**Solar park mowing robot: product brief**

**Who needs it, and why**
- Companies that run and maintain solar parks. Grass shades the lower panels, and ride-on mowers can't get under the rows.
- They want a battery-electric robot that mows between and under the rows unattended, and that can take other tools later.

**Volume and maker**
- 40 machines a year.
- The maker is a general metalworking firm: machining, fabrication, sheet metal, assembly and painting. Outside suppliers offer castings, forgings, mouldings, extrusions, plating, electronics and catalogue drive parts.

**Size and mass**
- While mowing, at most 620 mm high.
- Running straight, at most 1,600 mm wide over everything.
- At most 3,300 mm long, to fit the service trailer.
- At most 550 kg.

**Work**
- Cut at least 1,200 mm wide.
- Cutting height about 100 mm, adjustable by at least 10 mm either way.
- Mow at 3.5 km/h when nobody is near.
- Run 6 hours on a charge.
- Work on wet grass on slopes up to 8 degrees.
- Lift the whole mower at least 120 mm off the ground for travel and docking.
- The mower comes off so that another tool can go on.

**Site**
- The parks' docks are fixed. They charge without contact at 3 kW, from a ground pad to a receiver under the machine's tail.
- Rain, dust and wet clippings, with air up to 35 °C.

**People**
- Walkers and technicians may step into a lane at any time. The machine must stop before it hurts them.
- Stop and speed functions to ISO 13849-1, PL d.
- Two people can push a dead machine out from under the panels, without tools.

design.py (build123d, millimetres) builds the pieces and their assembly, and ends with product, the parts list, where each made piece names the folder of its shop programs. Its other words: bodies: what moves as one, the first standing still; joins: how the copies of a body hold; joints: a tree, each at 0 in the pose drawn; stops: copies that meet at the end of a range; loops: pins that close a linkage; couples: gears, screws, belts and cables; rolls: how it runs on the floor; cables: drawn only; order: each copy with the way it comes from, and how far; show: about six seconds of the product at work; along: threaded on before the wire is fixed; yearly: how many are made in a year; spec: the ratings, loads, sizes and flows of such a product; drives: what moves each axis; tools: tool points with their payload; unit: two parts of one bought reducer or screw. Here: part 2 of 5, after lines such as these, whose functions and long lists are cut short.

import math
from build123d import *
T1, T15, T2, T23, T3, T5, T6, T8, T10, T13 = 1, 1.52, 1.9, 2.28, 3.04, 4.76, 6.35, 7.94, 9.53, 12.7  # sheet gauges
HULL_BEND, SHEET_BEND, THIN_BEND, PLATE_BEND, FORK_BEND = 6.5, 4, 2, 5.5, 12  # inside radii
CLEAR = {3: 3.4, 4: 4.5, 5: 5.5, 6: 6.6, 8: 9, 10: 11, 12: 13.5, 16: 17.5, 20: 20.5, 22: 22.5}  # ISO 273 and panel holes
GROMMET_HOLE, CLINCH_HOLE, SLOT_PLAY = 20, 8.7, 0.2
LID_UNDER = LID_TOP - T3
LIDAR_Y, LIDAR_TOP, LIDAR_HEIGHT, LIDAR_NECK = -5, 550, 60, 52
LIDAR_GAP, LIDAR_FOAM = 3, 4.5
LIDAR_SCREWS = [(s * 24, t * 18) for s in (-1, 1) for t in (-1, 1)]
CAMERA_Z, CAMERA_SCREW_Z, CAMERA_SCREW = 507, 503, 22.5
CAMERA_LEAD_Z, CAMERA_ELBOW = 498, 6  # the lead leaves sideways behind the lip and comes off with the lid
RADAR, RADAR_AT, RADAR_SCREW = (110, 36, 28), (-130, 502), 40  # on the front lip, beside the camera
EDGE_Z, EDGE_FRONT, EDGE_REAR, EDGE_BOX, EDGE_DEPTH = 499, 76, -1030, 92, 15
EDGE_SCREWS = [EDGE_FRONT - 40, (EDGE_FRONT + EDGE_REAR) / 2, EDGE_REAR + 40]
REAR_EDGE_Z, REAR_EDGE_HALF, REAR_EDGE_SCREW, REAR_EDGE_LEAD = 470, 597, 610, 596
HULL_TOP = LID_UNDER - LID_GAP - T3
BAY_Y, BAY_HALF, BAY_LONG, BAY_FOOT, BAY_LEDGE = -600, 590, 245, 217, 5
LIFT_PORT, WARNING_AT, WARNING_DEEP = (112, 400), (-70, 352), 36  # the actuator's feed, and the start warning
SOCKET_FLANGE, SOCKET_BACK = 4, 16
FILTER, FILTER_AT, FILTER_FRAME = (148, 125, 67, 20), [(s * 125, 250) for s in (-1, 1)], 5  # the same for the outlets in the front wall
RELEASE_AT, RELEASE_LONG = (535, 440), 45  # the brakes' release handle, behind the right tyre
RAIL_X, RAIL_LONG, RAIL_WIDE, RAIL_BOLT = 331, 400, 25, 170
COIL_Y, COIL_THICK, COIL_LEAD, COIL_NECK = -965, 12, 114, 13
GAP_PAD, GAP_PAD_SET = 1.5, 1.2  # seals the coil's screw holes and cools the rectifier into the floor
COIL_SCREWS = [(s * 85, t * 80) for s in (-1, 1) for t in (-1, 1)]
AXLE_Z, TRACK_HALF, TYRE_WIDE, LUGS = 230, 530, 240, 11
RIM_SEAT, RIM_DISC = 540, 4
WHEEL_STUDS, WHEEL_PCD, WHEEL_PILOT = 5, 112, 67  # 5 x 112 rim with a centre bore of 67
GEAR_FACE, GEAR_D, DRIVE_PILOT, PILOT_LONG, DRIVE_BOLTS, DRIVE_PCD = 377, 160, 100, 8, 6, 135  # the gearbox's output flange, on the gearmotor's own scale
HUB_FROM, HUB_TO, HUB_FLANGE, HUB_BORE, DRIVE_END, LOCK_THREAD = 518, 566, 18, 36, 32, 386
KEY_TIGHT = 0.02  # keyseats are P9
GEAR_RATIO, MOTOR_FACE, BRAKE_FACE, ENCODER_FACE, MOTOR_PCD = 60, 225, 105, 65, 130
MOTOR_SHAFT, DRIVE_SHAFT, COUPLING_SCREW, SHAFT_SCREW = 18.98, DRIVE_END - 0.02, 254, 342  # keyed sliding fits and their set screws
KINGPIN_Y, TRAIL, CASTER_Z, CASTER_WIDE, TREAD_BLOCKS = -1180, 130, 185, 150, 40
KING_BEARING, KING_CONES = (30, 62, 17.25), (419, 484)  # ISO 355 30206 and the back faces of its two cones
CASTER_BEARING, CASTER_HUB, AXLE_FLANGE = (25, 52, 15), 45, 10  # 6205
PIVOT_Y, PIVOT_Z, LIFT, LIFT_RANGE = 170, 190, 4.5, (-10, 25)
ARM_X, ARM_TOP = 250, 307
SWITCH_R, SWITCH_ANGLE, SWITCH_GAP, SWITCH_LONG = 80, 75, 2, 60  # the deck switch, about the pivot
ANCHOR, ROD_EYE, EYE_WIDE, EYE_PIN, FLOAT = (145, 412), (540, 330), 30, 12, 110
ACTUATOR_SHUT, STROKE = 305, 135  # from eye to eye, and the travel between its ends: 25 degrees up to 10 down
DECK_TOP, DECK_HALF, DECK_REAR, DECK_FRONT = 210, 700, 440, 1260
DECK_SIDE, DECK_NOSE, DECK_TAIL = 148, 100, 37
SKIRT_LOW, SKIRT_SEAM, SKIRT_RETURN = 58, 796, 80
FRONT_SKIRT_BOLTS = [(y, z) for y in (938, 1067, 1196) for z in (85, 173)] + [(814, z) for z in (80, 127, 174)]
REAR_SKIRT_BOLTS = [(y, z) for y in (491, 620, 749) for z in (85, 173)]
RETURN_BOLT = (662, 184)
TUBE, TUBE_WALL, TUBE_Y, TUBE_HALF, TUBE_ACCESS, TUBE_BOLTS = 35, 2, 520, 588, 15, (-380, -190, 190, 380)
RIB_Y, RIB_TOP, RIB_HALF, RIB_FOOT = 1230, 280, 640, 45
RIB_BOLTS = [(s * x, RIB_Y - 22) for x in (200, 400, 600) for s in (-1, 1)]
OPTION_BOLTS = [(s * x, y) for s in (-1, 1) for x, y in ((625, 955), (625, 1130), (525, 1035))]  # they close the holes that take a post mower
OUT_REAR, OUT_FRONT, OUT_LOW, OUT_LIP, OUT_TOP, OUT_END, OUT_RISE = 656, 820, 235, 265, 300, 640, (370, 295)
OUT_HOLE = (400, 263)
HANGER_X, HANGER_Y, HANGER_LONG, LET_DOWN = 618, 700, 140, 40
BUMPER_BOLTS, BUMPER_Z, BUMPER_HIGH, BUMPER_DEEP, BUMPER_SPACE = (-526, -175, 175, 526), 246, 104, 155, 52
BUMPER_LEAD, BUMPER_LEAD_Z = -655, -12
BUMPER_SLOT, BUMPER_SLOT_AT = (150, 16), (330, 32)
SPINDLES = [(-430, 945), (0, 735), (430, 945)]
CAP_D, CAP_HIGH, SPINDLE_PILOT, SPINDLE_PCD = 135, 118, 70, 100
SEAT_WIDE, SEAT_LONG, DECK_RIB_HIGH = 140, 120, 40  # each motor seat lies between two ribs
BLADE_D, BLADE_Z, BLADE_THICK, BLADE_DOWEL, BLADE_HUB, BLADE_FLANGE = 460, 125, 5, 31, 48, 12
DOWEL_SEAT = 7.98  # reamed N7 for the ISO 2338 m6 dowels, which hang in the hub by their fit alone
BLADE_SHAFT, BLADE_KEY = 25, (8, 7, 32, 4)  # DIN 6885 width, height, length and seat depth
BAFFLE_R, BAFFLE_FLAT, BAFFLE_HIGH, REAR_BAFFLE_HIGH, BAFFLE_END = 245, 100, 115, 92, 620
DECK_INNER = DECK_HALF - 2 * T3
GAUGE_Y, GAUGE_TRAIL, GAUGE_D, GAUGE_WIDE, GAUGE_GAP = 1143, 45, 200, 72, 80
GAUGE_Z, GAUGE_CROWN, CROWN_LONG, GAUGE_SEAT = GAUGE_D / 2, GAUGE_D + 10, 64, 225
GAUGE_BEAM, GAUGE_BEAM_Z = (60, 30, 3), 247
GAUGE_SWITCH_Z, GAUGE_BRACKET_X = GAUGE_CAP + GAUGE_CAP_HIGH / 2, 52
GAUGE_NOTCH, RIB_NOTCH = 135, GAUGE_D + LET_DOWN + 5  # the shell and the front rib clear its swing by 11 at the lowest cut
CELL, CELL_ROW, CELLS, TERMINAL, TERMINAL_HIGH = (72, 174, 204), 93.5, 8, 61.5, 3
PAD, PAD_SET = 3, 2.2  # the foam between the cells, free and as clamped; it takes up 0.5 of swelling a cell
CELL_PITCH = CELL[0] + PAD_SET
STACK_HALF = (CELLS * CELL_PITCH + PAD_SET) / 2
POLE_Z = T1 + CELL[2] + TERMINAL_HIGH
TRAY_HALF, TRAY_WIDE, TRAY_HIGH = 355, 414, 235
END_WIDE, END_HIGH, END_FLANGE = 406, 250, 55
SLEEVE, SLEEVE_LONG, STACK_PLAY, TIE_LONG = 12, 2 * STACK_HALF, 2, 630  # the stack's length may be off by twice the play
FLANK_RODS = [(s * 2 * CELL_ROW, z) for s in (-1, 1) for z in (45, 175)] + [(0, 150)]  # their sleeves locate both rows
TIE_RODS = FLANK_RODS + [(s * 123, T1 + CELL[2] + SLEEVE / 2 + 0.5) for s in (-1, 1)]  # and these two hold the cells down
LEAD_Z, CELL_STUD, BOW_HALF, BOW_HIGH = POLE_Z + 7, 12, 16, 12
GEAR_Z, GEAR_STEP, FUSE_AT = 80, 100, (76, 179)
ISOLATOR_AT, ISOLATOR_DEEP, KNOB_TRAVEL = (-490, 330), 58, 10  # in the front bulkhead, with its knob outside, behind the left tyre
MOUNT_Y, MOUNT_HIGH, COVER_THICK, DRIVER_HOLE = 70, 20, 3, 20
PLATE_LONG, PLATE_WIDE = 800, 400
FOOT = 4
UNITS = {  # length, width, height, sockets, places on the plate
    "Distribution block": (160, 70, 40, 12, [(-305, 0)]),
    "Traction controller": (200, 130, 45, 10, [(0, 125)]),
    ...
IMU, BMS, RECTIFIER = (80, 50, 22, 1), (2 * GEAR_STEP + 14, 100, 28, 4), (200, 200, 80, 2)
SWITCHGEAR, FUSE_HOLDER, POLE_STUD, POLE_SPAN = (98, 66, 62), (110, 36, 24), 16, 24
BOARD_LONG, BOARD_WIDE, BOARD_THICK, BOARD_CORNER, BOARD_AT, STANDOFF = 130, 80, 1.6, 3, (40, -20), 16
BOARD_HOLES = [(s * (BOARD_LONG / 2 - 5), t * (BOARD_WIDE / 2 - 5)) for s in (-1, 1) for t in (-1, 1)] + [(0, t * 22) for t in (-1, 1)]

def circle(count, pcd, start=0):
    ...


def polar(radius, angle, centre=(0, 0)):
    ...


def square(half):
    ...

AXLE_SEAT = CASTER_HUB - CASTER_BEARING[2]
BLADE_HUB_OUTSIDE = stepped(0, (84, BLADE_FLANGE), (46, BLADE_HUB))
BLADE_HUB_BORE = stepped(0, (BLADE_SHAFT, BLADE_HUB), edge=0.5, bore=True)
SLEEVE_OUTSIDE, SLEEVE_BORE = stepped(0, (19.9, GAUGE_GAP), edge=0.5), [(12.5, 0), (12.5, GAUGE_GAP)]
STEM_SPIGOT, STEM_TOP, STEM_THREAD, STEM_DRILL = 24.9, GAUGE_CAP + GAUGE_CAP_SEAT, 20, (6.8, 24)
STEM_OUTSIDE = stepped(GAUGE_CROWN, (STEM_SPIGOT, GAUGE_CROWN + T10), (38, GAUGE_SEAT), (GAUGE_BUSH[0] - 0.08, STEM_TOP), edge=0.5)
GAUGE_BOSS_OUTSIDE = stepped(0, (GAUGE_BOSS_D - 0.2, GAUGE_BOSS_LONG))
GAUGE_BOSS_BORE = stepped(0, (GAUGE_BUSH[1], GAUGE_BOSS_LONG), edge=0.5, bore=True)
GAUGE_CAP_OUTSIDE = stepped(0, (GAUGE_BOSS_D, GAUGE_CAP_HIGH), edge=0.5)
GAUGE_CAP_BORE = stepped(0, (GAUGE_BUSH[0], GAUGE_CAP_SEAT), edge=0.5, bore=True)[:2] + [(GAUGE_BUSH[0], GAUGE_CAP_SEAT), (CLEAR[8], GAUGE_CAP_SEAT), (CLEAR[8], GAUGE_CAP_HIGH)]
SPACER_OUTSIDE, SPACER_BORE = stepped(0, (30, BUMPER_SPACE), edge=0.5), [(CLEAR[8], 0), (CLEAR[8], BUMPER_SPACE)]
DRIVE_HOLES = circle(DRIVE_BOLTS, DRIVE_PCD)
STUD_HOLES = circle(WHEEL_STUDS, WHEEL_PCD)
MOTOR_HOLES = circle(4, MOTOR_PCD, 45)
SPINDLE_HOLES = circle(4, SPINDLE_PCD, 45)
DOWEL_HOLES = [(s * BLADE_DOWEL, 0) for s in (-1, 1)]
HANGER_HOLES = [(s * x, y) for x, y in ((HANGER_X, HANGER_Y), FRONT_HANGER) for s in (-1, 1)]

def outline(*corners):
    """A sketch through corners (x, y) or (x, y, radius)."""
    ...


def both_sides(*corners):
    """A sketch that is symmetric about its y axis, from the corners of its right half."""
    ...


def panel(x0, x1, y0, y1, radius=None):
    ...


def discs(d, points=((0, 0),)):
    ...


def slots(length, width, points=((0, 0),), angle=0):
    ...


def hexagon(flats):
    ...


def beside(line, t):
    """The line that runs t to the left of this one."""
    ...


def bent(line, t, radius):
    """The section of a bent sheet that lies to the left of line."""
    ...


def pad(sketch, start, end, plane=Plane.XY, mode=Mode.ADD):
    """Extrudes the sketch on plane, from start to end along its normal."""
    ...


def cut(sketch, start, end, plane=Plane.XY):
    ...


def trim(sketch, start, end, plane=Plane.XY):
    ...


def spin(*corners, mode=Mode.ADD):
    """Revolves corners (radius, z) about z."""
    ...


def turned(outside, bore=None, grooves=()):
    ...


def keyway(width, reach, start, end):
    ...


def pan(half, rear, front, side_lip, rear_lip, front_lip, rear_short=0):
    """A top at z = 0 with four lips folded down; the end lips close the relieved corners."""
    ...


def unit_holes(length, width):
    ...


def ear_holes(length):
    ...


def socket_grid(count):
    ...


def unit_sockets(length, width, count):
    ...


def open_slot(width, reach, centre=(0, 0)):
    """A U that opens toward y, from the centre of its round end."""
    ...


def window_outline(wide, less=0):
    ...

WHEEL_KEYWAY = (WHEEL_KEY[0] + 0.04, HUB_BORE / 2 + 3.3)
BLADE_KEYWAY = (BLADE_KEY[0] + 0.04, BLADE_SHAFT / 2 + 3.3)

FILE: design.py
def make_front_rib():
    with BuildPart() as part:
        pad(bent([(RIB_Y - RIB_FOOT, DECK_TOP), (RIB_Y + T3, DECK_TOP), (RIB_Y + T3, RIB_TOP)], T3, SHEET_BEND), -RIB_HALF, RIB_HALF, Plane.YZ)
        trim(both_sides((RIB_HALF + 1, DECK_TOP - 1), (RIB_HALF + 1, RIB_TOP - 34), (RIB_HALF - 38, RIB_TOP + 1)), -DECK_FRONT, 0, Plane.XZ)
        cut(panel(-GAUGE_NOTCH, GAUGE_NOTCH, DECK_TOP - 20, RIB_NOTCH, 12), -DECK_FRONT, 0, Plane.XZ)
        cut(discs(CLEAR[8], RIB_BOLTS), DECK_TOP, DECK_TOP + T3)
        cut(discs(CLEAR[8], [(x, BUMPER_Z) for x in BUMPER_BOLTS]), -RIB_Y - T3, -RIB_Y, Plane.XZ)
    return part.part


def make_outrigger(hand=1):
    root = ARM_X + T8 / 2
    with BuildPart() as part:
        pad(bent([(OUT_REAR, OUT_TOP), (OUT_REAR, OUT_LOW), (OUT_FRONT, OUT_LOW), (OUT_FRONT, OUT_TOP)], T3, SHEET_BEND), root, OUT_END, Plane.YZ)
        cut(outline((OUT_RISE[0], OUT_LIP, 20), (OUT_END, OUT_LIP), (OUT_END, OUT_TOP), (OUT_RISE[1], OUT_TOP)), -OUT_REAR - T3, -OUT_REAR, Plane.XZ)
        cut(outline((root, OUT_LIP), (OUT_END - 20, OUT_TOP), (root, OUT_TOP)), -OUT_FRONT, T3 - OUT_FRONT, Plane.XZ)
        cut(discs(8, [OUT_HOLE]), -OUT_FRONT, T3 - OUT_FRONT, Plane.XZ)
        cut(discs(CLEAR[16], [(HANGER_X, HANGER_Y)]), OUT_LOW, OUT_LOW + T3)
        if hand < 0:
            mirror(about=Plane.YZ, mode=Mode.REPLACE)
    return part.part


def make_left_outrigger():
    return make_outrigger(-1)


def make_deck_shell():
    half = DECK_HALF - T3
    with BuildPart() as part:
        pan(half, DECK_REAR + T3, DECK_FRONT, DECK_SIDE, DECK_TAIL, DECK_NOSE, SHEET_BEND + 2)
        cut(outline((DECK_FRONT - T3, -DECK_NOSE + 8), (DECK_FRONT - 50, -DECK_SIDE), (DECK_FRONT - T3, -DECK_SIDE)), -half, half, Plane.YZ)
        cut(discs(CLEAR[8], [(y, z - DECK_TOP) for y, z in FRONT_SKIRT_BOLTS + REAR_SKIRT_BOLTS]), -half, half, Plane.YZ)
        cut(discs(CLEAR[8], [(s * RETURN_BOLT[0], RETURN_BOLT[1] - DECK_TOP) for s in (-1, 1)]), -DECK_REAR - 2 * T3, -DECK_REAR, Plane.XZ)
        cut(discs(SPINDLE_PILOT + 0.4, SPINDLES), -T3, 0)
        cut(discs(CLEAR[8], [(x + u, y + v) for x, y in SPINDLES for u, v in SPINDLE_HOLES] + RIB_BOLTS + OPTION_BOLTS + [(x, TUBE_Y) for x in TUBE_BOLTS]), -T3, 0)
        cut(discs(CLEAR[16], HANGER_HOLES), -T3, 0)
        cut(open_slot(2 * GAUGE_NOTCH, DECK_FRONT - GAUGE_Y + 1, (0, GAUGE_Y)), -DECK_NOSE, 0)
    return part.part


def make_motor_seat():
    with BuildPart() as part:
        pad(panel(-SEAT_WIDE / 2, SEAT_WIDE / 2, -SEAT_LONG / 2, SEAT_LONG / 2, 5), 0, T6)
        cut(discs(SPINDLE_PILOT + 0.4), 0, T6)
        cut(discs(CLEAR[8], SPINDLE_HOLES), 0, T6)
    return part.part


def baffle(way, high):
    """Passes in front of the three blades (way 1) or behind them (-1), in straight runs at 45 degrees to each other."""
    (_, middle), (x, outer) = SPINDLES[1:]
    near, far, step = middle + way * BAFFLE_R, outer + way * BAFFLE_R, outer - middle
    start = x - BAFFLE_FLAT - step if way > 0 else BAFFLE_FLAT
    end = far - way * (BAFFLE_END - x - BAFFLE_FLAT)
    half = [(start, near), (start + step, far), (x + BAFFLE_FLAT, far), (BAFFLE_END, end), (DECK_INNER, end)]
    pad(bent(([(-u, v) for u, v in half[::-1]] + half)[::way], T23, SHEET_BEND), -high, 0)
    for s in (-1, 1):  # clears the shell's bends
        cut(outline((s * DECK_INNER, 0), (s * (DECK_INNER - SHEET_BEND), 0), (s * DECK_INNER, -SHEET_BEND)), -DECK_FRONT, 0, Plane.XZ)


def make_baffle():
    with BuildPart() as part:
        baffle(1, BAFFLE_HIGH)
    return part.part


def make_rear_baffle():
    with BuildPart() as part:
        baffle(-1, REAR_BAFFLE_HIGH)
    return part.part


def make_deck_rib():  # carries a motor seat to both baffles, so that the sheet doesn't drum at the blades' 50 Hz
    with BuildPart() as part:
        pad(panel(-BAFFLE_R, BAFFLE_R, -DECK_RIB_HIGH, 0), -T23 / 2, T23 / 2)
    return part.part


def make_gauge_crown():
    half, long = GAUGE_GAP / 2 + T6 + 7, CROWN_LONG / 2
    with BuildPart() as part:
        pad(panel(-half, half, -long, long, 5), 0, T10)
        cut(discs(STEM_SPIGOT + 0.3), 0, T10)
    return part.part


def make_gauge_leg():  # from the axle
    top, long, eye = GAUGE_CROWN - GAUGE_Z, CROWN_LONG / 2 - 5, 20
    with BuildPart() as part:
        pad(outline((GAUGE_TRAIL - long, top), (-eye, eye, 30), (-eye, -eye, 16), (eye, -eye, 25), (GAUGE_TRAIL + long, top - 25, 30), (GAUGE_TRAIL + long, top)), 0, T6)
        cut(discs(12.5), 0, T6)
    return part.part


def make_gauge_stem():
    with BuildPart() as part:
        turned(STEM_OUTSIDE)
        cut(discs(STEM_DRILL[0]), STEM_TOP - STEM_DRILL[1], STEM_TOP)
        cut(discs(8), STEM_TOP - STEM_THREAD, STEM_TOP)
    return part.part


def make_gauge_boss():
    with BuildPart() as part:
        turned(GAUGE_BOSS_OUTSIDE, GAUGE_BOSS_BORE)
    return part.part


def make_gauge_cap():  # the caster hangs on it, and its rim is the gauge switch's target at any swivel
    with BuildPart() as part:
        turned(GAUGE_CAP_OUTSIDE, GAUGE_CAP_BORE)
    return part.part


def make_switch_bracket():  # from the gauge switch's axis
    foot = GAUGE_BEAM_Z + GAUGE_BEAM[1] / 2 - GAUGE_SWITCH_Z
    with BuildPart() as part:
        pad(outline((-18, foot), (18, foot), (14, 14, 10), (-14, 14, 10)), 0, T5)
        cut(discs(12.5), 0, T5)
    return part.part


def make_gauge_sleeve():
    with BuildPart() as part:
        turned(SLEEVE_OUTSIDE, SLEEVE_BORE)
    return part.part


def make_front_skirt():
    top = DECK_TOP - T3 - SHEET_BEND
    with BuildPart() as part:
        pad(outline((SKIRT_SEAM + 1, SKIRT_LOW, 3), (DECK_FRONT - 50, SKIRT_LOW, 15), (DECK_FRONT, DECK_TOP - DECK_NOSE + 8, 15), (DECK_FRONT, top, 3), (SKIRT_SEAM + 1, top, 3)), 0, T3)
        cut(discs(CLEAR[8], FRONT_SKIRT_BOLTS), 0, T3)
    return part.part


def make_rear_skirt(hand=1):
    inner = DECK_HALF - SKIRT_RETURN
    with BuildPart() as part:
        pad(bent([(inner, DECK_REAR), (DECK_HALF, DECK_REAR), (DECK_HALF, SKIRT_SEAM - 1)], T3, SHEET_BEND), SKIRT_LOW, DECK_TOP + 1)
        cut(outline((inner, DECK_TOP - DECK_TAIL), (inner, SKIRT_LOW), (DECK_HALF - 23, SKIRT_LOW)), -DECK_REAR - T3, -DECK_REAR, Plane.XZ)
        cut(outline((inner, DECK_TOP - DECK_TAIL + 8), (DECK_HALF - 23, DECK_TOP + 1), (inner, DECK_TOP + 1)), -DECK_REAR - T3, -DECK_REAR, Plane.XZ)
        cut(discs(CLEAR[8], [RETURN_BOLT]), -DECK_REAR - T3, -DECK_REAR, Plane.XZ)
        cut(discs(CLEAR[8], REAR_SKIRT_BOLTS), DECK_HALF - T3, DECK_HALF, Plane.YZ)
        if hand < 0:
            mirror(about=Plane.YZ, mode=Mode.REPLACE)
    return part.part


def make_left_rear_skirt():
    return make_rear_skirt(-1)


def make_bumper_plate():
    with BuildPart() as part:
        pad(panel(4 - DECK_HALF, DECK_HALF - 4, 4 - BUMPER_HIGH / 2, BUMPER_HIGH / 2 - 4, 6), 0, T5)
        cut(discs(CLEAR[8], [(x, 0) for x in BUMPER_BOLTS]), 0, T5)
        cut(discs(GROMMET_HOLE, [(BUMPER_LEAD, BUMPER_LEAD_Z)]), 0, T5)
        cut(slots(*BUMPER_SLOT, [(s * BUMPER_SLOT_AT[0], BUMPER_SLOT_AT[1]) for s in (-1, 1)]), 0, T5)
    return part.part


def make_bumper_spacer():
    with BuildPart() as part:
        turned(SPACER_OUTSIDE, SPACER_BORE)
    return part.part


def make_blade_hub():
    with BuildPart() as part:
        turned(BLADE_HUB_OUTSIDE, BLADE_HUB_BORE)
        keyway(*BLADE_KEYWAY, 0, BLADE_HUB)
        cut(discs(DOWEL_SEAT, DOWEL_HOLES), 0, BLADE_FLANGE)
    return part.part


# ---------------------------------------------------------------- battery and electronics
def make_battery_tray():
    half = TRAY_WIDE / 2
    with BuildPart() as part:
        pad(bent([(-half, TRAY_HIGH), (-half, -T15), (half, -T15), (half, TRAY_HIGH)], T15, THIN_BEND), -TRAY_HALF, TRAY_HALF, Plane.YZ)
        cut(discs(CLEAR[8], [(s * RAIL_X, t * RAIL_BOLT) for s in (-1, 1) for t in (-1, 1)]), -T15, 0)
    return part.part


GEAR_PLACES = [(k * GEAR_STEP, GEAR_Z) for k in (0, -1, 1)]  # two contactors; the battery manager takes the outer places
GEAR_HOLES = [(u, v + h) for u, v in GEAR_PLACES for h, _ in ear_holes(SWITCHGEAR[0])]
FUSE_HOLES = [(FUSE_AT[0] + h, FUSE_AT[1]) for h, _ in ear_holes(FUSE_HOLDER[0])]
POLE_Y = CELL_ROW - TERMINAL


def make_end_plate():
    """Clamps the cells and carries the switchgear; the holes in its top let a driver reach its foot."""
    reach = RAIL_X - STACK_HALF
    with BuildPart() as part:
        pad(bent([(END_FLANGE, END_HIGH), (0, END_HIGH), (0, 0), (END_FLANGE, 0)], T5, PLATE_BEND), -END_WIDE / 2, END_WIDE / 2, Plane.XZ)
        cut(slots(CLEAR[8] + 2 * STACK_PLAY, CLEAR[8], [(reach, s * RAIL_BOLT) for s in (-1, 1)]), 0, T5)
        cut(discs(DRIVER_HOLE, [(reach, s * RAIL_BOLT) for s in (-1, 1)]), END_HIGH - T5, END_HIGH)
        cut(discs(6, [(reach, s * MOUNT_Y) for s in (-1, 1)]), END_HIGH - T5, END_HIGH)
        cut(discs(CLEAR[8], TIE_RODS), 0, T5, Plane.YZ)
        cut(discs(GROMMET_HOLE, [(s * POLE_Y, LEAD_Z) for s in (-1, 1)]), 0, T5, Plane.YZ)
        cut(discs(4, GEAR_HOLES + FUSE_HOLES), 0, T5, Plane.YZ)
    return part.part


MOUNTS = [(s * RAIL_X, t * MOUNT_Y) for s in (-1, 1) for t in (-1, 1)]


def make_battery_cover():  # an insulator, which shuts the poles in before the battery leaves the bench
    with BuildPart() as part:
        pad(panel(-TRAY_HALF, TRAY_HALF, -TRAY_WIDE / 2, TRAY_WIDE / 2, 8), 0, COVER_THICK)
        cut(slots(CLEAR[6] + 2 * STACK_PLAY, CLEAR[6], MOUNTS), 0, COVER_THICK)
        cut(discs(DRIVER_HOLE, [(s * RAIL_X, t * RAIL_BOLT) for s in (-1, 1) for t in (-1, 1)]), 0, COVER_THICK)
    return part.part


def make_separator():  # a compression pad, drawn at its free size; the tie rods pass through it
    with BuildPart() as part:
        pad(panel(-END_WIDE / 2, END_WIDE / 2, 0, CELL[2] - 6, 3), -PAD / 2, PAD / 2)
        cut(discs(SLEEVE + 0.3, [(y, z - T1) for y, z in FLANK_RODS]), -PAD / 2, PAD / 2)
    return part.part


def make_base_sheet():
    half = CELL_ROW + CELL[1] / 2
    with BuildPart() as part:
        pad(panel(-STACK_HALF, STACK_HALF, -half, half, 3), 0, T1)
    return part.part


def make_busbar():  # its bow gives as the cells breathe, and its slots reach along a row or across the two
    near, far = POLE_Y, CELL_PITCH / 2
    with BuildPart() as part:
        pad(bent([(-far - 11, 0), (-BOW_HALF, 0), (0, BOW_HIGH), (BOW_HALF, 0), (far + 11, 0)], T23, SHEET_BEND), -12, 12, Plane.XZ)
        trim(panel(-far - 11, far + 11, -12, 12, 4), 0, 2 * BOW_HIGH)
        cut(slots(far - near + CLEAR[6], CLEAR[6], [(s * (near + far) / 2, 0) for s in (-1, 1)]), 0, T23)
    return part.part


PLATE_HOLES = [(x + u, y + v) for long, wide, _, _, places in UNITS.values() for x, y in places for u, v in unit_holes(long, wide)]
STANDOFF_HOLES = [(BOARD_AT[0] + x, BOARD_AT[1] + y) for x, y in BOARD_HOLES]


def make_electronics_plate():  # also the controllers' heat spreader
    with BuildPart() as part:
        pad(panel(-PLATE_LONG / 2, PLATE_LONG / 2, -PLATE_WIDE / 2, PLATE_WIDE / 2, 15), 0, T6)
        cut(slots(CLEAR[6] + 2 * STACK_PLAY, CLEAR[6], MOUNTS), 0, T6)
        cut(discs(4, PLATE_HOLES), 0, T6)
        cut(discs(4.2, STANDOFF_HOLES), 0, T6)
        cut(slots(110, 32, [(290, 20)]), 0, T6)  # hand hold
    return part.part


def make_io_board():
    with BuildPart() as part:
        pad(panel(-BOARD_LONG / 2, BOARD_LONG / 2, -BOARD_WIDE / 2, BOARD_WIDE / 2, BOARD_CORNER), 0, BOARD_THICK)
        cut(discs(3.2, BOARD_HOLES), 0, BOARD_THICK)
    return part.part


# ---------------------------------------------------------------- bought wheels and drives
def make_drive_tyre():
    """18 x 9.50-8, with chevron lugs."""
    half = TYRE_WIDE / 2
    casing = [(102, 80), (102, 93), (121, 103), (150, half + 3, 60), (203, half - 3, 34), (210, 30, 200)]
    lining = [(197, 30, 180), (191, half - 15, 24), (152, half - 11, 45), (124, 90)]
    lug = [(-8, 0, AXLE_Z - 0.4, 26), (22, 13, AXLE_Z - 0.5, 30), (58, 26, AXLE_Z - 1.2, 24), (92, 36, AXLE_Z - 6, 22), (half - 3, 41, AXLE_Z - 13, 24)]  # across, degrees, tip radius, width
    with BuildPart() as one:
        loft([Plane.XY.offset(z).rotated((0, 0, turn)) * outline((root, -wide / 2 - 9), (tip, -wide / 2), (tip, wide / 2), (root, wide / 2 + 9))
              for (z, turn, tip, wide), root in zip(lug, (201, 201, 200, 194, 170))])
    with BuildPart() as part:
        spin(*casing, *[(r, -z, *rest) for r, z, *rest in casing[::-1]], *[(r, -z, *rest) for r, z, *rest in lining[::-1]], *lining)
        with PolarLocations(0, LUGS):
            add(one.part)
        with PolarLocations(0, LUGS, 180 / LUGS):
            add(one.part.mirror(Plane.XY))
    return part.part

def make_drive_rim():
    seat = RIM_SEAT - TRACK_HALF
    barrel = [(120, -106), (118, -101.5), (102, -93), (102, -66), (90, -54), (90, 40), (96, 48), (96, 62), (102, 70), (102, 93), (118, 101.5), (120, 106)]
    with BuildPart() as part:
        spin(*barrel, *beside(barrel, 3)[::-1])
        spin((WHEEL_PILOT / 2, seat), (76, seat), (88, seat + 14), (88, seat + 14 + RIM_DISC + 2), (74, seat + RIM_DISC), (WHEEL_PILOT / 2, seat + RIM_DISC))
        cut(discs(CLEAR[12], STUD_HOLES), seat, seat + RIM_DISC)
        pad(discs(8, [(0, 80)]), seat + 4, seat + 42)  # valve
    return part.part


def make_caster_tyre():
    """15 x 6.00-6, with five staggered rows of turf blocks."""
    half, top = CASTER_WIDE / 2, CASTER_Z
    casing = [(77, 42), (77, 52), (94, 61), (122, half + 3, 50), (top - 14, half - 3, 30), (top - 5, 15, 150)]
    lining = [(top - 14, 15, 130), (top - 23, half - 12, 22), (124, half - 7, 40), (96, 50)]
    middle = [(top - 9, -10), (top, -9), (top, 9), (top - 9, 10)]
    inner = [(top - 9, 14), (top, 15), (top - 2, 33), (top - 12, 34)]
    shoulder = [(top - 13, 38), (top - 3, 39), (top - 7, 58, 14), (top - 24, half - 3), (top - 36, half - 3), (top - 24, 54)]
    step = 360 / TREAD_BLOCKS
    rows = [(middle, 1, 0), (inner, 1, 0.5), (inner, -1, 0.5), (shoulder, 1, 0), (shoulder, -1, 0)]
    blocks = [revolve(Plane.XZ * outline(*[(r, side * z, *rest) for r, z, *rest in row]), Axis.Z, 0.78 * step) for row, side, _ in rows]
    with BuildPart() as part:
        spin(*casing, *[(r, -z, *rest) for r, z, *rest in casing[::-1]], *[(r, -z, *rest) for r, z, *rest in lining[::-1]], *lining)
        add([Rot(0, 0, (k + shift) * step + 1) * block for block, (_, _, shift) in zip(blocks, rows) for k in range(TREAD_BLOCKS)])
    return part.part


def make_caster_rim():
    barrel = [(94, -64), (92, -59.9), (77, -52), (77, -30), (66, -18), (66, 18), (77, 30), (77, 52), (92, 59.9), (94, 64)]
    with BuildPart() as part:
        spin(*barrel, *beside(barrel, 2.5)[::-1])
        pad(discs(130), -2.5, 2.5)
        pad(discs(62), -CASTER_HUB, CASTER_HUB)
        pad(discs(12, circle(4, 98, 20)), -8, 8)  # the bolts of its two halves
        pad(discs(7, [polar(57, 65)]), 0, 30)  # valve
        cut(discs(46), -CASTER_HUB, CASTER_HUB)
        for start in (-CASTER_HUB, AXLE_SEAT):
            cut(discs(CASTER_BEARING[1] - 0.015), start, start + CASTER_BEARING[2])
    return part.part


def make_gearbox():
    r, pilot, recess = GEAR_D / 2, DRIVE_PILOT / 2, GEAR_FACE - PILOT_LONG - 1
    with BuildPart() as part:
        spin((25, MOTOR_FACE), (76, MOTOR_FACE), (76, 243), (71, 243), (71, 350), (r - 3, 350), (r, 353), (r, GEAR_FACE), (pilot + 0.5, GEAR_FACE), (pilot, GEAR_FACE - 0.5),
             (pilot, recess), (30.25, recess), (30.25, 321), (56, 321), (56, 287), (20.05, 287), (20.05, 230), (25, 230))
        cut(discs(12, DRIVE_HOLES), GEAR_FACE - 24, GEAR_FACE)
        cut(discs(8, MOTOR_HOLES), MOTOR_FACE, MOTOR_FACE + 14)
        cut(discs(10, [(0, COUPLING_SCREW), (0, SHAFT_SCREW)]), -71, 0, Plane.YZ)
    return part.part


def make_gearbox_output():  # the planet carrier floats in the case, and the wheel shaft carries it
    with BuildPart() as part:
        spin((0, 312), (10.3, 312), (10.3, 288.5), (55, 288.5), (55, 320), (30, 320), (30, 371), (DRIVE_END / 2 + 1, 371), (DRIVE_END / 2, 370), (DRIVE_END / 2, 323), (0, 323))
        keyway(WHEEL_KEYWAY[0], DRIVE_END / 2 + 3.3, 323, 371)
        cut(discs(6, [(0, SHAFT_SCREW)]), -30, 0, Plane.YZ)
    return part.part


def make_gearbox_input():  # coupling and sun pinion
    with BuildPart() as part:
        spin((9.5, 231), (20, 231), (20, 288), (10, 288), (10, 311.5), (0, 311.5), (0, 266), (9.5, 266))
        keyway(6, 12.3, 231, 266)
        cut(discs(6, [(0, COUPLING_SCREW)]), -20, 0, Plane.YZ)
    return part.part


MOTOR_PLUG, BRAKE_PLUG, BRAKE_WIRE = (-74, 0, 150), (-66, 0, 85), (70, 0, ENCODER_FACE)
ENCODER_PLUG, MONITOR_PLUG = (-38, 0, 58), (-38, 0, 43)  # the encoder's outputs for the traction controller and for the safety relay


def make_drive_motor():
    with BuildPart() as part:
        spin((7.05, BRAKE_FACE), (56, BRAKE_FACE), (56, 215), (76, 215), (76, MOTOR_FACE), (24.98, MOTOR_FACE), (24.98, 229), (10.05, 229), (10.05, 205), (31, 205), (31, 120), (7.05, 120))
        cut(discs(CLEAR[8], MOTOR_HOLES), 215, MOTOR_FACE)
        pad(discs(26, [(0, MOTOR_PLUG[2])]), MOTOR_PLUG[0], -50, Plane.YZ)
    return part.part


def make_drive_rotor():  # with the brake's disc
    with BuildPart() as part:
        spin((0, 42), (7, 42), (7, 92), (42, 92), (42, 99), (7, 99), (7, 121), (30, 121), (30, 204), (10, 204), (10, 230), (MOTOR_SHAFT / 2, 230), (MOTOR_SHAFT / 2, 264), (0, 264))
        pad(panel(5, 12, -3, 3), 236, 261)
    return part.part


def make_drive_brake():
    with BuildPart() as part:
        spin((8, ENCODER_FACE), (54, ENCODER_FACE), (54, BRAKE_FACE), (44, BRAKE_FACE), (44, 91.5), (8, 91.5))
        pad(discs(12, [(0, BRAKE_PLUG[2])]), BRAKE_PLUG[0], -50, Plane.YZ)
        pad(discs(8, [(0, 98)]), 50, BRAKE_WIRE[0] + 6, Plane.YZ)  # release lever
        pad(panel(50, BRAKE_WIRE[0] + 7, -7, 7, 3), ENCODER_FACE, ENCODER_FACE + 4)  # stop for the Bowden cable's sheath
        pad(discs(2, [BRAKE_WIRE[:2]]), ENCODER_FACE, 98)  # its wire
    return part.part


def make_drive_encoder():
    with BuildPart() as part:
        spin((0, 36), (27, 36), (27, ENCODER_FACE), (7.1, ENCODER_FACE), (7.1, 41), (0, 41))
        pad(discs(12, [(0, ENCODER_PLUG[2]), (0, MONITOR_PLUG[2])]), ENCODER_PLUG[0], -24, Plane.YZ)
    return part.part


CAP_PLUG = (CAP_D / 2 + 14, 78)


def make_blade_motor():
    """Stands on z = 0; its nose, with the lower bearing and a labyrinth, passes through the deck."""
    r, nose = CAP_D / 2, BLADE_Z + BLADE_HUB + 4 - DECK_TOP
    with BuildPart() as part:
        spin((15.05, nose), (SPINDLE_PILOT / 2, nose, 3), (SPINDLE_PILOT / 2, 0), (r, 0), (r, CAP_HIGH - 18, 8), (r - 14, CAP_HIGH, 8), (0, CAP_HIGH),
             (0, 101), (15.05, 101), (15.05, 86), (41, 86), (41, 22), (15.05, 22))
        cut(discs(7, circle(24, CAP_D, 7.5)), 24, CAP_HIGH)
        cut(discs(8, SPINDLE_HOLES), 0, 15)
        pad(discs(22, [(0, CAP_PLUG[1])]), r - 8, CAP_PLUG[0], Plane.YZ.rotated((0, 0, -45)))
    return part.part


def make_blade_rotor():
    tip, shoulder = BLADE_Z + 2 - DECK_TOP, BLADE_Z + BLADE_HUB - DECK_TOP
    wide, _, long, deep = BLADE_KEY
    with BuildPart() as part:
        spin((6, tip), (BLADE_SHAFT / 2 - 0.01, tip, 0.5), (BLADE_SHAFT / 2 - 0.01, shoulder), (15, shoulder), (15, 23), (40, 23), (40, 85), (15, 85), (15, 100), (0, 100), (0, tip + 28), (6, tip + 28))
        cut(slots(long, wide - KEY_TIGHT, [(0, shoulder - BLADE_HUB / 2)], 90), BLADE_SHAFT / 2 - deep, BLADE_SHAFT, Plane.YZ)
    return part.part


def make_blade():
    """Turns clockwise seen from above; each end has a ground edge in front and a lifting wing behind."""
    half, wide = BLADE_D / 2 - 3, 35
    with BuildPart() as part:
        pad(panel(-half, half, -wide, wide, 3), -BLADE_THICK, 0)
        for turn in (0, 180):
            end = Plane.YZ.rotated((0, 0, turn))
            cut(outline((-wide - 1, 1), (-wide - 1, -BLADE_THICK), (-wide + 11, 1)), half - 110, half, end)
            pad(outline((wide - 18, 0), (wide - 4, -BLADE_THICK + 1), (wide, 14), (wide - 4, 16)), half - 90, half - 5, end)
        cut(discs(12.5), -BLADE_THICK, 0)
        cut(discs(8.3, DOWEL_HOLES), -BLADE_THICK, 0)
    return part.part


def make_gauge_wheel():
    hub, half, r = GAUGE_GAP / 2 - 0.5, GAUGE_WIDE / 2, GAUGE_D / 2
    side = [(10, hub), (19, hub), (19, 8), (48, 8), (54, half - 6), (60, half), (r, half, 24)]
    with BuildPart() as part:
        spin(*side, *[(x, -z, *rest) for x, z, *rest in side[::-1]])
    return part.part


ACTUATOR_PLUG, ACTUATOR_FLOOR, ACTUATOR_TUBE = (68, 0, 235), 52, 278


def make_actuator():  # from its rear eye along z
    with BuildPart() as part:
        pad(outline((-15, -15, 14), (15, -15, 14), (15, 45), (-15, 45)), -EYE_WIDE / 2, EYE_WIDE / 2, Plane.YZ)
        pad(slots(128, 60, [(ACTUATOR_PLUG[0] / 2, 0)]), 42, 95)
        pad(discs(56, [ACTUATOR_PLUG[:2]]), 95, ACTUATOR_PLUG[2])
        pad(discs(50), 95, ACTUATOR_TUBE)
        cut(discs(30.1), ACTUATOR_FLOOR, ACTUATOR_TUBE)
        cut(discs(EYE_PIN + 0.05), -EYE_WIDE, EYE_WIDE, Plane.YZ)
    return part.part


def make_actuator_rod():  # from its eye
    end = ACTUATOR_FLOOR - ACTUATOR_SHUT
    with BuildPart() as part:
        spin((0, end), (EYE_WIDE / 2, end), (EYE_WIDE / 2, 15, 4), (0, 15))
        cut(discs(EYE_PIN + 0.05), -EYE_WIDE, EYE_WIDE, Plane.YZ)
    return part.part


# ---------------------------------------------------------------- bought electrics
def make_unit(length, width, height, count, holes=None):
    """A sealed case on a foot, with a keyed socket for each of its leads."""
    sockets = unit_sockets(length, width, count)
    d = min(18, (length - 36) / socket_grid(count)[1] - 3)
    with BuildPart() as part:
        pad(panel(-length / 2, length / 2, -width / 2, width / 2, 3), 0, FOOT)
        pad(panel(15 - length / 2, length / 2 - 15, -width / 2, width / 2, 5), FOOT, height)
        pad(discs(d, sockets), height, height + 8)
        cut(discs(3, [(x + d / 2, y) for x, y in sockets]), height + 2, height + 8)
        cut(discs(CLEAR[4], holes or unit_holes(length, width)), 0, FOOT)
    return part.part


BMS_HOLES = [(s * GEAR_STEP, h) for s in (-1, 1) for h, _ in ear_holes(SWITCHGEAR[0])]
POLES = [(s * POLE_SPAN, 0) for s in (-1, 1)]


def make_switchgear(length, width, height):  # the poles' nuts, lugs and snap-on covers are left off
    """A fuse holder or contactor with two M8 poles."""
    with BuildPart() as part:
        pad(panel(-length / 2, length / 2, -width / 2, width / 2, 4), 0, FOOT)
        pad(panel(15 - length / 2, length / 2 - 15, -width / 2, width / 2, 6), FOOT, height)
        pad(discs(8, POLES), height, height + POLE_STUD)
        pad(discs(15, POLES), height, height + 7)
        cut(discs(CLEAR[4], ear_holes(length)), 0, FOOT)
    return part.part


def make_isolator():
    """A gasketed flange and the knob's guide in front of the wall, and two M8 poles on its back."""
    length, width, _ = SWITCHGEAR
    with BuildPart() as part:
        pad(panel(-length / 2, length / 2, -width / 2 - 8, width / 2 + 8, 4), 0, FOOT)
        pad(panel(15 - length / 2, length / 2 - 15, -width / 2, width / 2, 6), -ISOLATOR_DEEP, 0)
        pad(discs(8, POLES), -ISOLATOR_DEEP - POLE_STUD, -ISOLATOR_DEEP)
        pad(discs(15, POLES), -ISOLATOR_DEEP - 7, -ISOLATOR_DEEP)
        pad(discs(24), FOOT, 13)
        cut(discs(14.1), -10, 13)
        cut(discs(20.2), -14 - KNOB_TRAVEL, -10)
        cut(discs(CLEAR[4], ear_holes(length)), 0, FOOT)
    return part.part


LOCK_FLOOR, LOCK_FACE, KEY_BLADE = 20, 41, panel(-1, 1, -4, 4)


def make_isolator_knob():
    """Pulled out, it latches on; a push cuts the battery off, and with its key taken out it stays locked there."""
    with BuildPart() as part:
        spin((0, -14), (10, -14), (10, -10), (7, -10), (7, 14 + KNOB_TRAVEL), (27, 14 + KNOB_TRAVEL, 3), (27, 36, 7), (9, 38), (9, LOCK_FACE), (0, LOCK_FACE))
        cut(KEY_BLADE, LOCK_FLOOR, LOCK_FACE)
    return part.part


def make_isolator_key():
    with BuildPart() as part:
        pad(KEY_BLADE, LOCK_FLOOR, LOCK_FACE + 5)
        pad(discs(24, [(0, LOCK_FACE + 13)]), -1, 1, Plane.YZ)
        cut(discs(5, [(0, LOCK_FACE + 19)]), -1, 1, Plane.YZ)
    return part.part


def make_warning_lamp():
    with BuildPart() as part:
        spin((0, -WARNING_DEEP), (11, -WARNING_DEEP), (11, 0), (22, 0), (22, 30, 14), (0, 30))
    return part.part


def make_filter(frame, opening, screws, depth):  # the mat is drawn as a solid wall behind the louvres
    """A louvred frame on its gasket, with the filter mat and, in the deep one, the fan behind it."""
    half, mat = opening / 2 - 0.5, FILTER[3]
    with BuildPart() as part:
        pad(panel(-frame / 2, frame / 2, -frame / 2, frame / 2, 6), 0, FILTER_FRAME)
        cut(slots(opening - 16, 6, [(0, 12 * k) for k in range(-(opening // 28), opening // 28 + 1)]), 0, FILTER_FRAME)
        pad(panel(-half, half, -half, half, 10), -mat, 0)
        if depth > mat:
            spin((half - 8, -depth), (half - 4, -depth), (half - 4, -mat), (half - 8, -mat))
            pad(discs(60), -depth, -mat)
        cut(discs(CLEAR[5], square(screws)), 0, FILTER_FRAME)
    return part.part


def make_panel_socket(panel_thread, coupling, long, *_):
    """A sealed feed-through with a key in its mouth."""
    with BuildPart() as part:
        pad(hexagon(panel_thread + 7), 0, SOCKET_FLANGE)
        pad(discs(panel_thread), -SOCKET_BACK, 0)
        pad(discs(coupling), SOCKET_FLANGE, SOCKET_FLANGE + long)
        cut(outline(*[polar(coupling / 2 - 1.5, angle) for angle in range(30, 331, 30)], (coupling / 2 - 3.5, 0)), SOCKET_FLANGE + 3, SOCKET_FLANGE + long)
    return part.part


def make_plug(_, coupling, long, d, length):
    with BuildPart() as part:
        spin((coupling / 2, 0), (d / 2, 0), (d / 2, 0.6 * length), (0.33 * d, length), (0, length), (0, long), (coupling / 2, long))
    return part.part


def make_release_handle():
    """Pulled out and given a quarter turn, it holds both brakes off."""
    with BuildPart() as part:
        spin((0, -RELEASE_LONG), (10, -RELEASE_LONG), (10, 0), (15, 0), (15, 6), (5, 6), (5, 34), (0, 34))
        pad(slots(64, 16), 32, 46)
    return part.part


def make_deck_switch():  # from its sensing face
    with BuildPart() as part:
        spin((0, 0), (5.5, 0), (6, 0.5), (6, SWITCH_LONG - 8), (4, SWITCH_LONG), (0, SWITCH_LONG))
    return part.part


def make_rectifier():
    length, width, height, count = RECTIFIER
    with BuildPart() as part:
        pad(panel(-length / 2, length / 2, -width / 2, width / 2, 8), 0, height)
        pad(discs(22, unit_sockets(length, width, count)), height, height + 8)
        cut(slots(60, 6, [(s * 55, y) for s in (-1, 1) for y in range(-84, 85, 14)]), height - 20, height)
        cut(discs(6, COIL_SCREWS), 0, 18)
    return part.part


def make_coil():
    with BuildPart() as part:
        pad(panel(-130, 130, -118, 118, 25), -COIL_THICK, 0)
        pad(discs(COIL_NECK, [(COIL_LEAD, 0)]), 0, 14)
        cut(discs(CLEAR[6], COIL_SCREWS), -COIL_THICK, 0)
        cut(discs(13, COIL_SCREWS), -COIL_THICK, 4 - COIL_THICK)
    return part.part


CELL_POLES = [(0, s * TERMINAL) for s in (-1, 1)]


def make_cell():
    with BuildPart() as part:
        pad(panel(-CELL[0] / 2, CELL[0] / 2, -CELL[1] / 2, CELL[1] / 2, 3), 0, CELL[2])
        pad(discs(18, CELL_POLES), CELL[2], CELL[2] + TERMINAL_HIGH)
        pad(discs(6, CELL_POLES), CELL[2], CELL[2] + TERMINAL_HIGH + CELL_STUD)
    return part.part


def make_cable_lug():
    with BuildPart() as part:
        pad(outline((-16, -6), (8, -8, 6), (8, 8, 6), (-16, 6)), 0, T23)
        pad(discs(13.8, [(0, LEAD_Z - POLE_Z)]), -32, -12, Plane.YZ)
        cut(discs(CLEAR[6]), 0, T23)
    return part.part


def make_rubber_mount():
    with BuildPart() as part:
        pad(discs(30), 0, MOUNT_HIGH)
        pad(discs(6), -10, MOUNT_HIGH + 16)
    return part.part


def make_lidar():
    dome = 23
    with BuildPart() as part:
        pad(panel(-32, 32, -32, 32, 6), 0, LID_UNDER - LIDAR_TOP + LIDAR_HEIGHT - LIDAR_GAP)
        spin((0, 0), (LIDAR_NECK / 2, 0), (LIDAR_NECK / 2, LIDAR_HEIGHT - dome), (dome, LIDAR_HEIGHT - dome), (dome, LIDAR_HEIGHT, dome - 1), (0, LIDAR_HEIGHT))
        cut(discs(3, LIDAR_SCREWS), 0, 6)
    return part.part


CAMERA_HOLES = [(s * CAMERA_SCREW, CAMERA_SCREW_Z - CAMERA_Z) for s in (-1, 1)]
CAMERA_LENS, CAMERA_DEEP = panel(-4, 34, -9, 9, 4), 14


def make_camera():
    with BuildPart() as part:
        pad(panel(-48, 48, -15, 15, 6), 0, CAMERA_DEEP)
        cut(CAMERA_LENS, CAMERA_DEEP - 2, CAMERA_DEEP)
        cut(discs(3, CAMERA_HOLES), 0, 6)
        pad(discs(7, [(0, CAMERA_LEAD_Z - CAMERA_Z)]), -T3 - CAMERA_ELBOW, 0)  # the elbow plug of its lead
    return part.part


def make_camera_window():
    with BuildPart() as part:
        pad(CAMERA_LENS, CAMERA_DEEP - 2, CAMERA_DEEP)
    return part.part


RADAR_HOLES = [(s * RADAR_SCREW, 0) for s in (-1, 1)]


def make_radar():
    long, high, deep = RADAR
    with BuildPart() as part:
        pad(panel(-long / 2, long / 2, -high / 2, high / 2, 6), 0, deep)
        fillet(part.edges().group_by(Axis.Z)[-1], 3)
        cut(discs(4, RADAR_HOLES), 0, 8)
        pad(discs(7, [(0, CAMERA_LEAD_Z - RADAR_AT[1])]), -T3 - CAMERA_ELBOW, 0)  # the elbow plug of its lead
    return part.part


def make_puck(d, height, neck=0):
    """An antenna, button or vent on the lid; neck is the length of its M20 thread."""
    with BuildPart() as part:
        spin((0, 0), (d / 2, 0), (d / 2, height * 0.4), (d / 2 - height * 0.6, height), (0, height))
        if neck:
            pad(discs(20), -neck, 0)
    return part.part


def make_stop_button():
    with BuildPart() as part:
        spin((0, -45), (11, -45), (11, 0), (15, 0), (15, 12), (11, 12), (11, 20), (23, 22, 2), (23, 35, 7), (0, 38))
    return part.part


SIDE_EDGE_HOLES = [(y, 0) for y in EDGE_SCREWS]


def make_side_edge():
    """A rubber contact edge on its rail, with an end clip in front and the cable box behind."""
    with BuildPart() as part:
        pad(outline((-12, 0), (12, 0), (12, EDGE_DEPTH, 10), (-12, EDGE_DEPTH, 10)), EDGE_REAR, EDGE_FRONT, Plane.YZ)
        pad(panel(EDGE_FRONT - 8, EDGE_FRONT + 10, -17, 17, 4), 0, EDGE_DEPTH - 3)
        pad(panel(EDGE_REAR - EDGE_BOX, EDGE_REAR + 2, -9, 9, 3), 0, 9)
        pad(discs(6, [(EDGE_REAR - 16, 0)]), 9, 10.5)  # the screw of the box's cover
        cut(discs(4, SIDE_EDGE_HOLES), 0, 7)
    return part.part


def make_rear_edge():
    with BuildPart() as part:
        pad(panel(-REAR_EDGE_SCREW - 8, REAR_EDGE_SCREW + 8, -7, 7, 3), 0, 2)
        pad(outline((-9, 0), (9, 0), (9, 12, 8), (-9, 12, 8)), -REAR_EDGE_HALF, REAR_EDGE_HALF + 3, Plane.YZ)
        cut(discs(CLEAR[5], [(s * REAR_EDGE_SCREW, 0) for s in (-1, 1)]), 0, 2)
    return part.part


def make_bumper():
    """Skinned foam over two contact strips, on a tapped rail."""
    with BuildPart() as part:
        pad(panel(-DECK_HALF, DECK_HALF, -BUMPER_HIGH / 2, BUMPER_HIGH / 2), -BUMPER_DEEP, 0)
        fillet(part.edges() - part.edges().group_by(Axis.Z)[-1], 10)
        cut(discs(8, [(x, 0) for x in BUMPER_BOLTS]), -25, 0)
    return part.part


# ---------------------------------------------------------------- standard parts
SOCKET = {3: (5.5, 2.5), 4: (7, 3), 6: (10, 5), 8: (13, 6), 10: (16, 8), 12: (18, 10)}  # ISO 4762 head and key
BUTTON = {3: (5.7, 1.65, 2), 4: (7.6, 2.2, 2.5), 5: (9.5, 2.75, 3), 6: (10.5, 3.3, 4), 8: (14, 4.4, 5)}  # ISO 7380 head, height and key
FLATS = {4: 7, 5: 8, 6: 10, 8: 13, 10: 16, 12: 18, 16: 24, 20: 30, 22: 27}
HEX_HEAD = {8: 5.3, 10: 6.4, 12: 7.5, 16: 10}  # ISO 4017
LOCK_NUT = {4: (3.2, 5), 5: (4.7, 6.2), 6: (5.2, 7), 8: (6.8, 9.2), 12: (10.8, 14.4)}  # ISO 7040


def shank(d, length):
    spin((0, -length), (d / 2 - 0.5, -length), (d / 2, 0.5 - length), (d / 2, 0), (0, 0))


def hex_body(d, height):
    flats = FLATS[d]
    pad(hexagon(flats), 0, height)
    for z, way in ((0, 1), (height, -1)):
        spin((flats / 2, z), (flats, z), (flats, z + way * flats * 0.4), mode=Mode.SUBTRACT)


def make_socket_screw(d, length):
    head, key = SOCKET[d]
    with BuildPart() as part:
        spin((0, 0), (head / 2, 0), (head / 2, 0.9 * d), (0.45 * head, d), (0, d))
        cut(hexagon(key), 0.45 * d, d)
        shank(d, length)
    return part.part


def make_button_screw(d, length):
    head, height, key = BUTTON[d]
    with BuildPart() as part:
        spin((0, 0), (head / 2, 0), (head / 2, 0.15 * height), (0.42 * head, 0.6 * height), (0.23 * head, height), (0, height))
        cut(hexagon(key), 0.4 * height, height)
        shank(d, length)
    return part.part


def make_set_screw(d, length):
    with BuildPart() as part:
        shank(d, length)
        cut(hexagon(d / 2), -0.6 * d, 0)
    return part.part


def make_bolt(d, length):
    with BuildPart() as part:
        hex_body(d, HEX_HEAD[d])
        shank(d, length)
    return part.part


def make_nut(d, height, collar=0):
    with BuildPart() as part:
        hex_body(d, height)
        if collar:
            spin((0, height), (0.47 * FLATS[d], height), (0.4 * FLATS[d], collar), (0, collar))
        cut(discs(d), 0, max(height, collar))
    return part.part


def make_flange_nut(height, collar=0):
    """M6, with a flange or a captive conical washer."""
    with BuildPart() as part:
        hex_body(6, height)
        spin((0, 0), (7.1, 0), (7.1, 1.1), (5, 1.9), (0, 1.9))
        if collar:
            spin((0, height), (4.7, height), (4, collar), (0, collar))
        cut(discs(6), 0, max(height, collar))
    return part.part


def make_stud(d, length):
    with BuildPart() as part:
        spin((0, 0), (d / 2, 0), (d / 2, length - 0.6), (d / 2 - 0.6, length), (0, length))
    return part.part


def make_ring(bore, d, height, start=0):
    with BuildPart() as part:
        pad(discs(d), start, start + height)
        if bore:
            cut(discs(bore), start, start + height)
    return part.part


def make_collar(bore, d, length, flange, thick):  # a grommet's second lip is left off
    """A bush or grommet: its flange stands on z = 0."""
    with BuildPart() as part:
        spin((bore / 2, -length), (d / 2, -length), (d / 2, 0), (flange / 2, 0), (flange / 2, thick), (bore / 2, thick))
    return part.part


def ball_track(play=0):  # the balls and their cage are drawn as one band
    return [(16.8 + play, 0), (16.8 + play, 4 - play), (22 + play, 4 - play), (22 + play, 11 + play), (16.8 + play, 11 + play), (16.8 + play, CASTER_BEARING[2])]


def make_inner_ring():
    bore, _, width = CASTER_BEARING
    with BuildPart() as part:
        spin((bore / 2, 0, 1), *ball_track(), (bore / 2, width, 1))
    return part.part


def make_outer_ring():
    """With its two rubber seals."""
    _, d, width = CASTER_BEARING
    with BuildPart() as part:
        spin((d / 2, 0, 1), *ball_track(0.05), (d / 2, width, 1))
    return part.part


def make_cone(bore, d, width):
    """A tapered roller bearing's inner ring with its rollers; its back face is z = 0."""
    wall = (d - bore) / 2
    with BuildPart() as part:
        spin((bore / 2, 0, 1), (bore / 2 + 0.45 * wall, 0), (d / 2 - 0.12 * wall, 0.25 * width), (d / 2 - 0.36 * wall, 0.92 * width), (bore / 2, 0.92 * width, 1))
    return part.part


def make_cup(bore, d, width):
    wall = (d - bore) / 2
    with BuildPart() as part:
        spin((d / 2 - 0.12 * wall + 0.03, 0.25 * width), (d / 2, 0.25 * width), (d / 2, width, 1), (d / 2 - 0.36 * wall + 0.03, width), (d / 2 - 0.36 * wall + 0.03, 0.92 * width))
    return part.part


def make_lip_seal(bore, d, width):
    with BuildPart() as part:
        spin((bore / 2, 0), (bore / 2 + 1.5, 0), (bore / 2 + 2.5, width - 2), (d / 2 - 2, width - 2), (d / 2 - 2, 0), (d / 2, 0), (d / 2, width), (bore / 2 + 1, width))
    return part.part


def make_slotted_nut(bore, d, width):
    """Its rolled collar holds a nylon ring, which locks it at any setting."""
    body = 0.6 * width
    with BuildPart() as part:
        spin((bore / 2, 0), (d / 2 - 1, 0), (d / 2, 1), (d / 2, body), (d / 2 - 2.5, body), (d / 2 - 2.5, width, 2), (bore / 2, width))
        for turn in range(0, 360, 90):
            cut(panel(d / 2 - 2, d, -2.5, 2.5), 0, width, Plane.XY.rotated((0, 0, turn)))
    return part.part


def make_end_cap():
    with BuildPart() as part:
        spin((KING_BEARING[1] / 2 - 2, 0), (KING_BEARING[1] / 2, 0), (KING_BEARING[1] / 2, 7), (0, 7), (0, 5), (KING_BEARING[1] / 2 - 2, 5))
    return part.part


def make_key(wide, high, long, _):
    with BuildPart() as part:
        pad(slots(long, wide, angle=90), 0, high, Plane.YZ)
    return part.part


def make_clip():
    with BuildPart() as part:
        pad(discs(18.5), 0, 1.1)
        cut(discs(9), 0, 1.1)
        cut(panel(0, 10, -3.8, 3.8), 0, 1.1)
    return part.part


def make_edge_trim(wide):  # lines a bulkhead's window; one of its two lips is drawn
    with BuildPart() as part:
        pad(window_outline(wide), -BAY_LONG, T23 - BAY_LONG, Plane.XZ)
        pad(window_outline(wide, -6), T23 - BAY_LONG, T23 + 2 - BAY_LONG, Plane.XZ)
        cut(window_outline(wide, 2), -BAY_LONG, T23 + 2 - BAY_LONG, Plane.XZ)
    return part.part


def make_wing_grommet():
    """A U that clips into the side wing's slot from above, with a lip on each face."""
    reach = HULL_TOP - EDGE_Z
    with BuildPart() as part:
        pad(open_slot(GROMMET_HOLE + 8, reach), -T5 - 2, 2)
        cut(open_slot(GROMMET_HOLE + 8, reach), -T5, 0)
        pad(open_slot(GROMMET_HOLE, reach), -T5, 0)
        cut(open_slot(GROMMET_HOLE - 4, reach), -T5 - 2, 2)
    return part.part


def make_blind_nut():  # the knurl and undercut that the sheet flows into are left off
    """Its closed end keeps the water out that passes the knob's thread."""
    with BuildPart() as part:
        spin((3, -1.4), (CLINCH_HOLE / 2 + 0.02, -1.4), (CLINCH_HOLE / 2 + 0.02, 0), (5.45, 0), (5.45, 11.3), (0, 11.3), (0, 8), (3, 8))
    return part.part


def make_gap_pad():
    with BuildPart() as part:
        pad(panel(-RECTIFIER[0] / 2, RECTIFIER[0] / 2, -RECTIFIER[1] / 2, RECTIFIER[1] / 2, 8), 0, GAP_PAD)
        cut(discs(CLEAR[6], COIL_SCREWS), 0, GAP_PAD)
    return part.part


def make_star_knob():
    with BuildPart() as part:
        spin((0, 0), (8, 0), (8, 6), (16, 8), (16, 17, 3), (0, 17))
        cut(discs(9, circle(6, 35)), 0, 17)
        shank(6, 16)
    return part.part


# ---------------------------------------------------------------- where each copy stands
X, Y, Z = Vector(1, 0, 0), Vector(0, 1, 0), Vector(0, 0, 1)
HANDS = (-1, 1)  # left, right
OVER = Rot(180, 0, 0)


def at(point, way=Z, across=None):
    """A place whose z points along way."""
    return Location(Plane(Vector(point), Vector(across or (Y if abs(Vector(way).X) > 0.9 else X)), Vector(way)))


def upright(x, y=0, z=0):
    """For a plate that is drawn in y and z; its thickness runs to the right."""
    return at((x, y, z), X)


def pair(outer, t):
    """Two such plates, with their outer faces this far from the middle."""
    return [upright(-outer), upright(outer - t)]


def on(places, points, z=0, turn=Pos()):
    return [place * Pos(x, y, z) * turn for place in places for x, y in points]


def along(places, *steps):
    """The same parts on each axis: a step is a distance, or a further move."""
    return [place * (step if isinstance(step, Location) else Pos(0, 0, step)) for place in places for step in steps]


def point(place, *local):
    return (place * Pos(*local)).position


def way(place, *local):
    return point(place, *local) - place.position


def raised(angle):
    return Pos(0, PIVOT_Y, PIVOT_Z) * Rot(angle, 0, 0) * Pos(0, -PIVOT_Y, -PIVOT_Z)


def actuator_line(angle):
    return point(raised(angle), 0, *ROD_EYE) - Vector(0, *ANCHOR)


HOME, DECK = Pos(), raised(LIFT)
BAYS = [Pos(0, BAY_Y, 0), Pos(0, BAY_Y, 0) * Rot(0, 0, 180)]
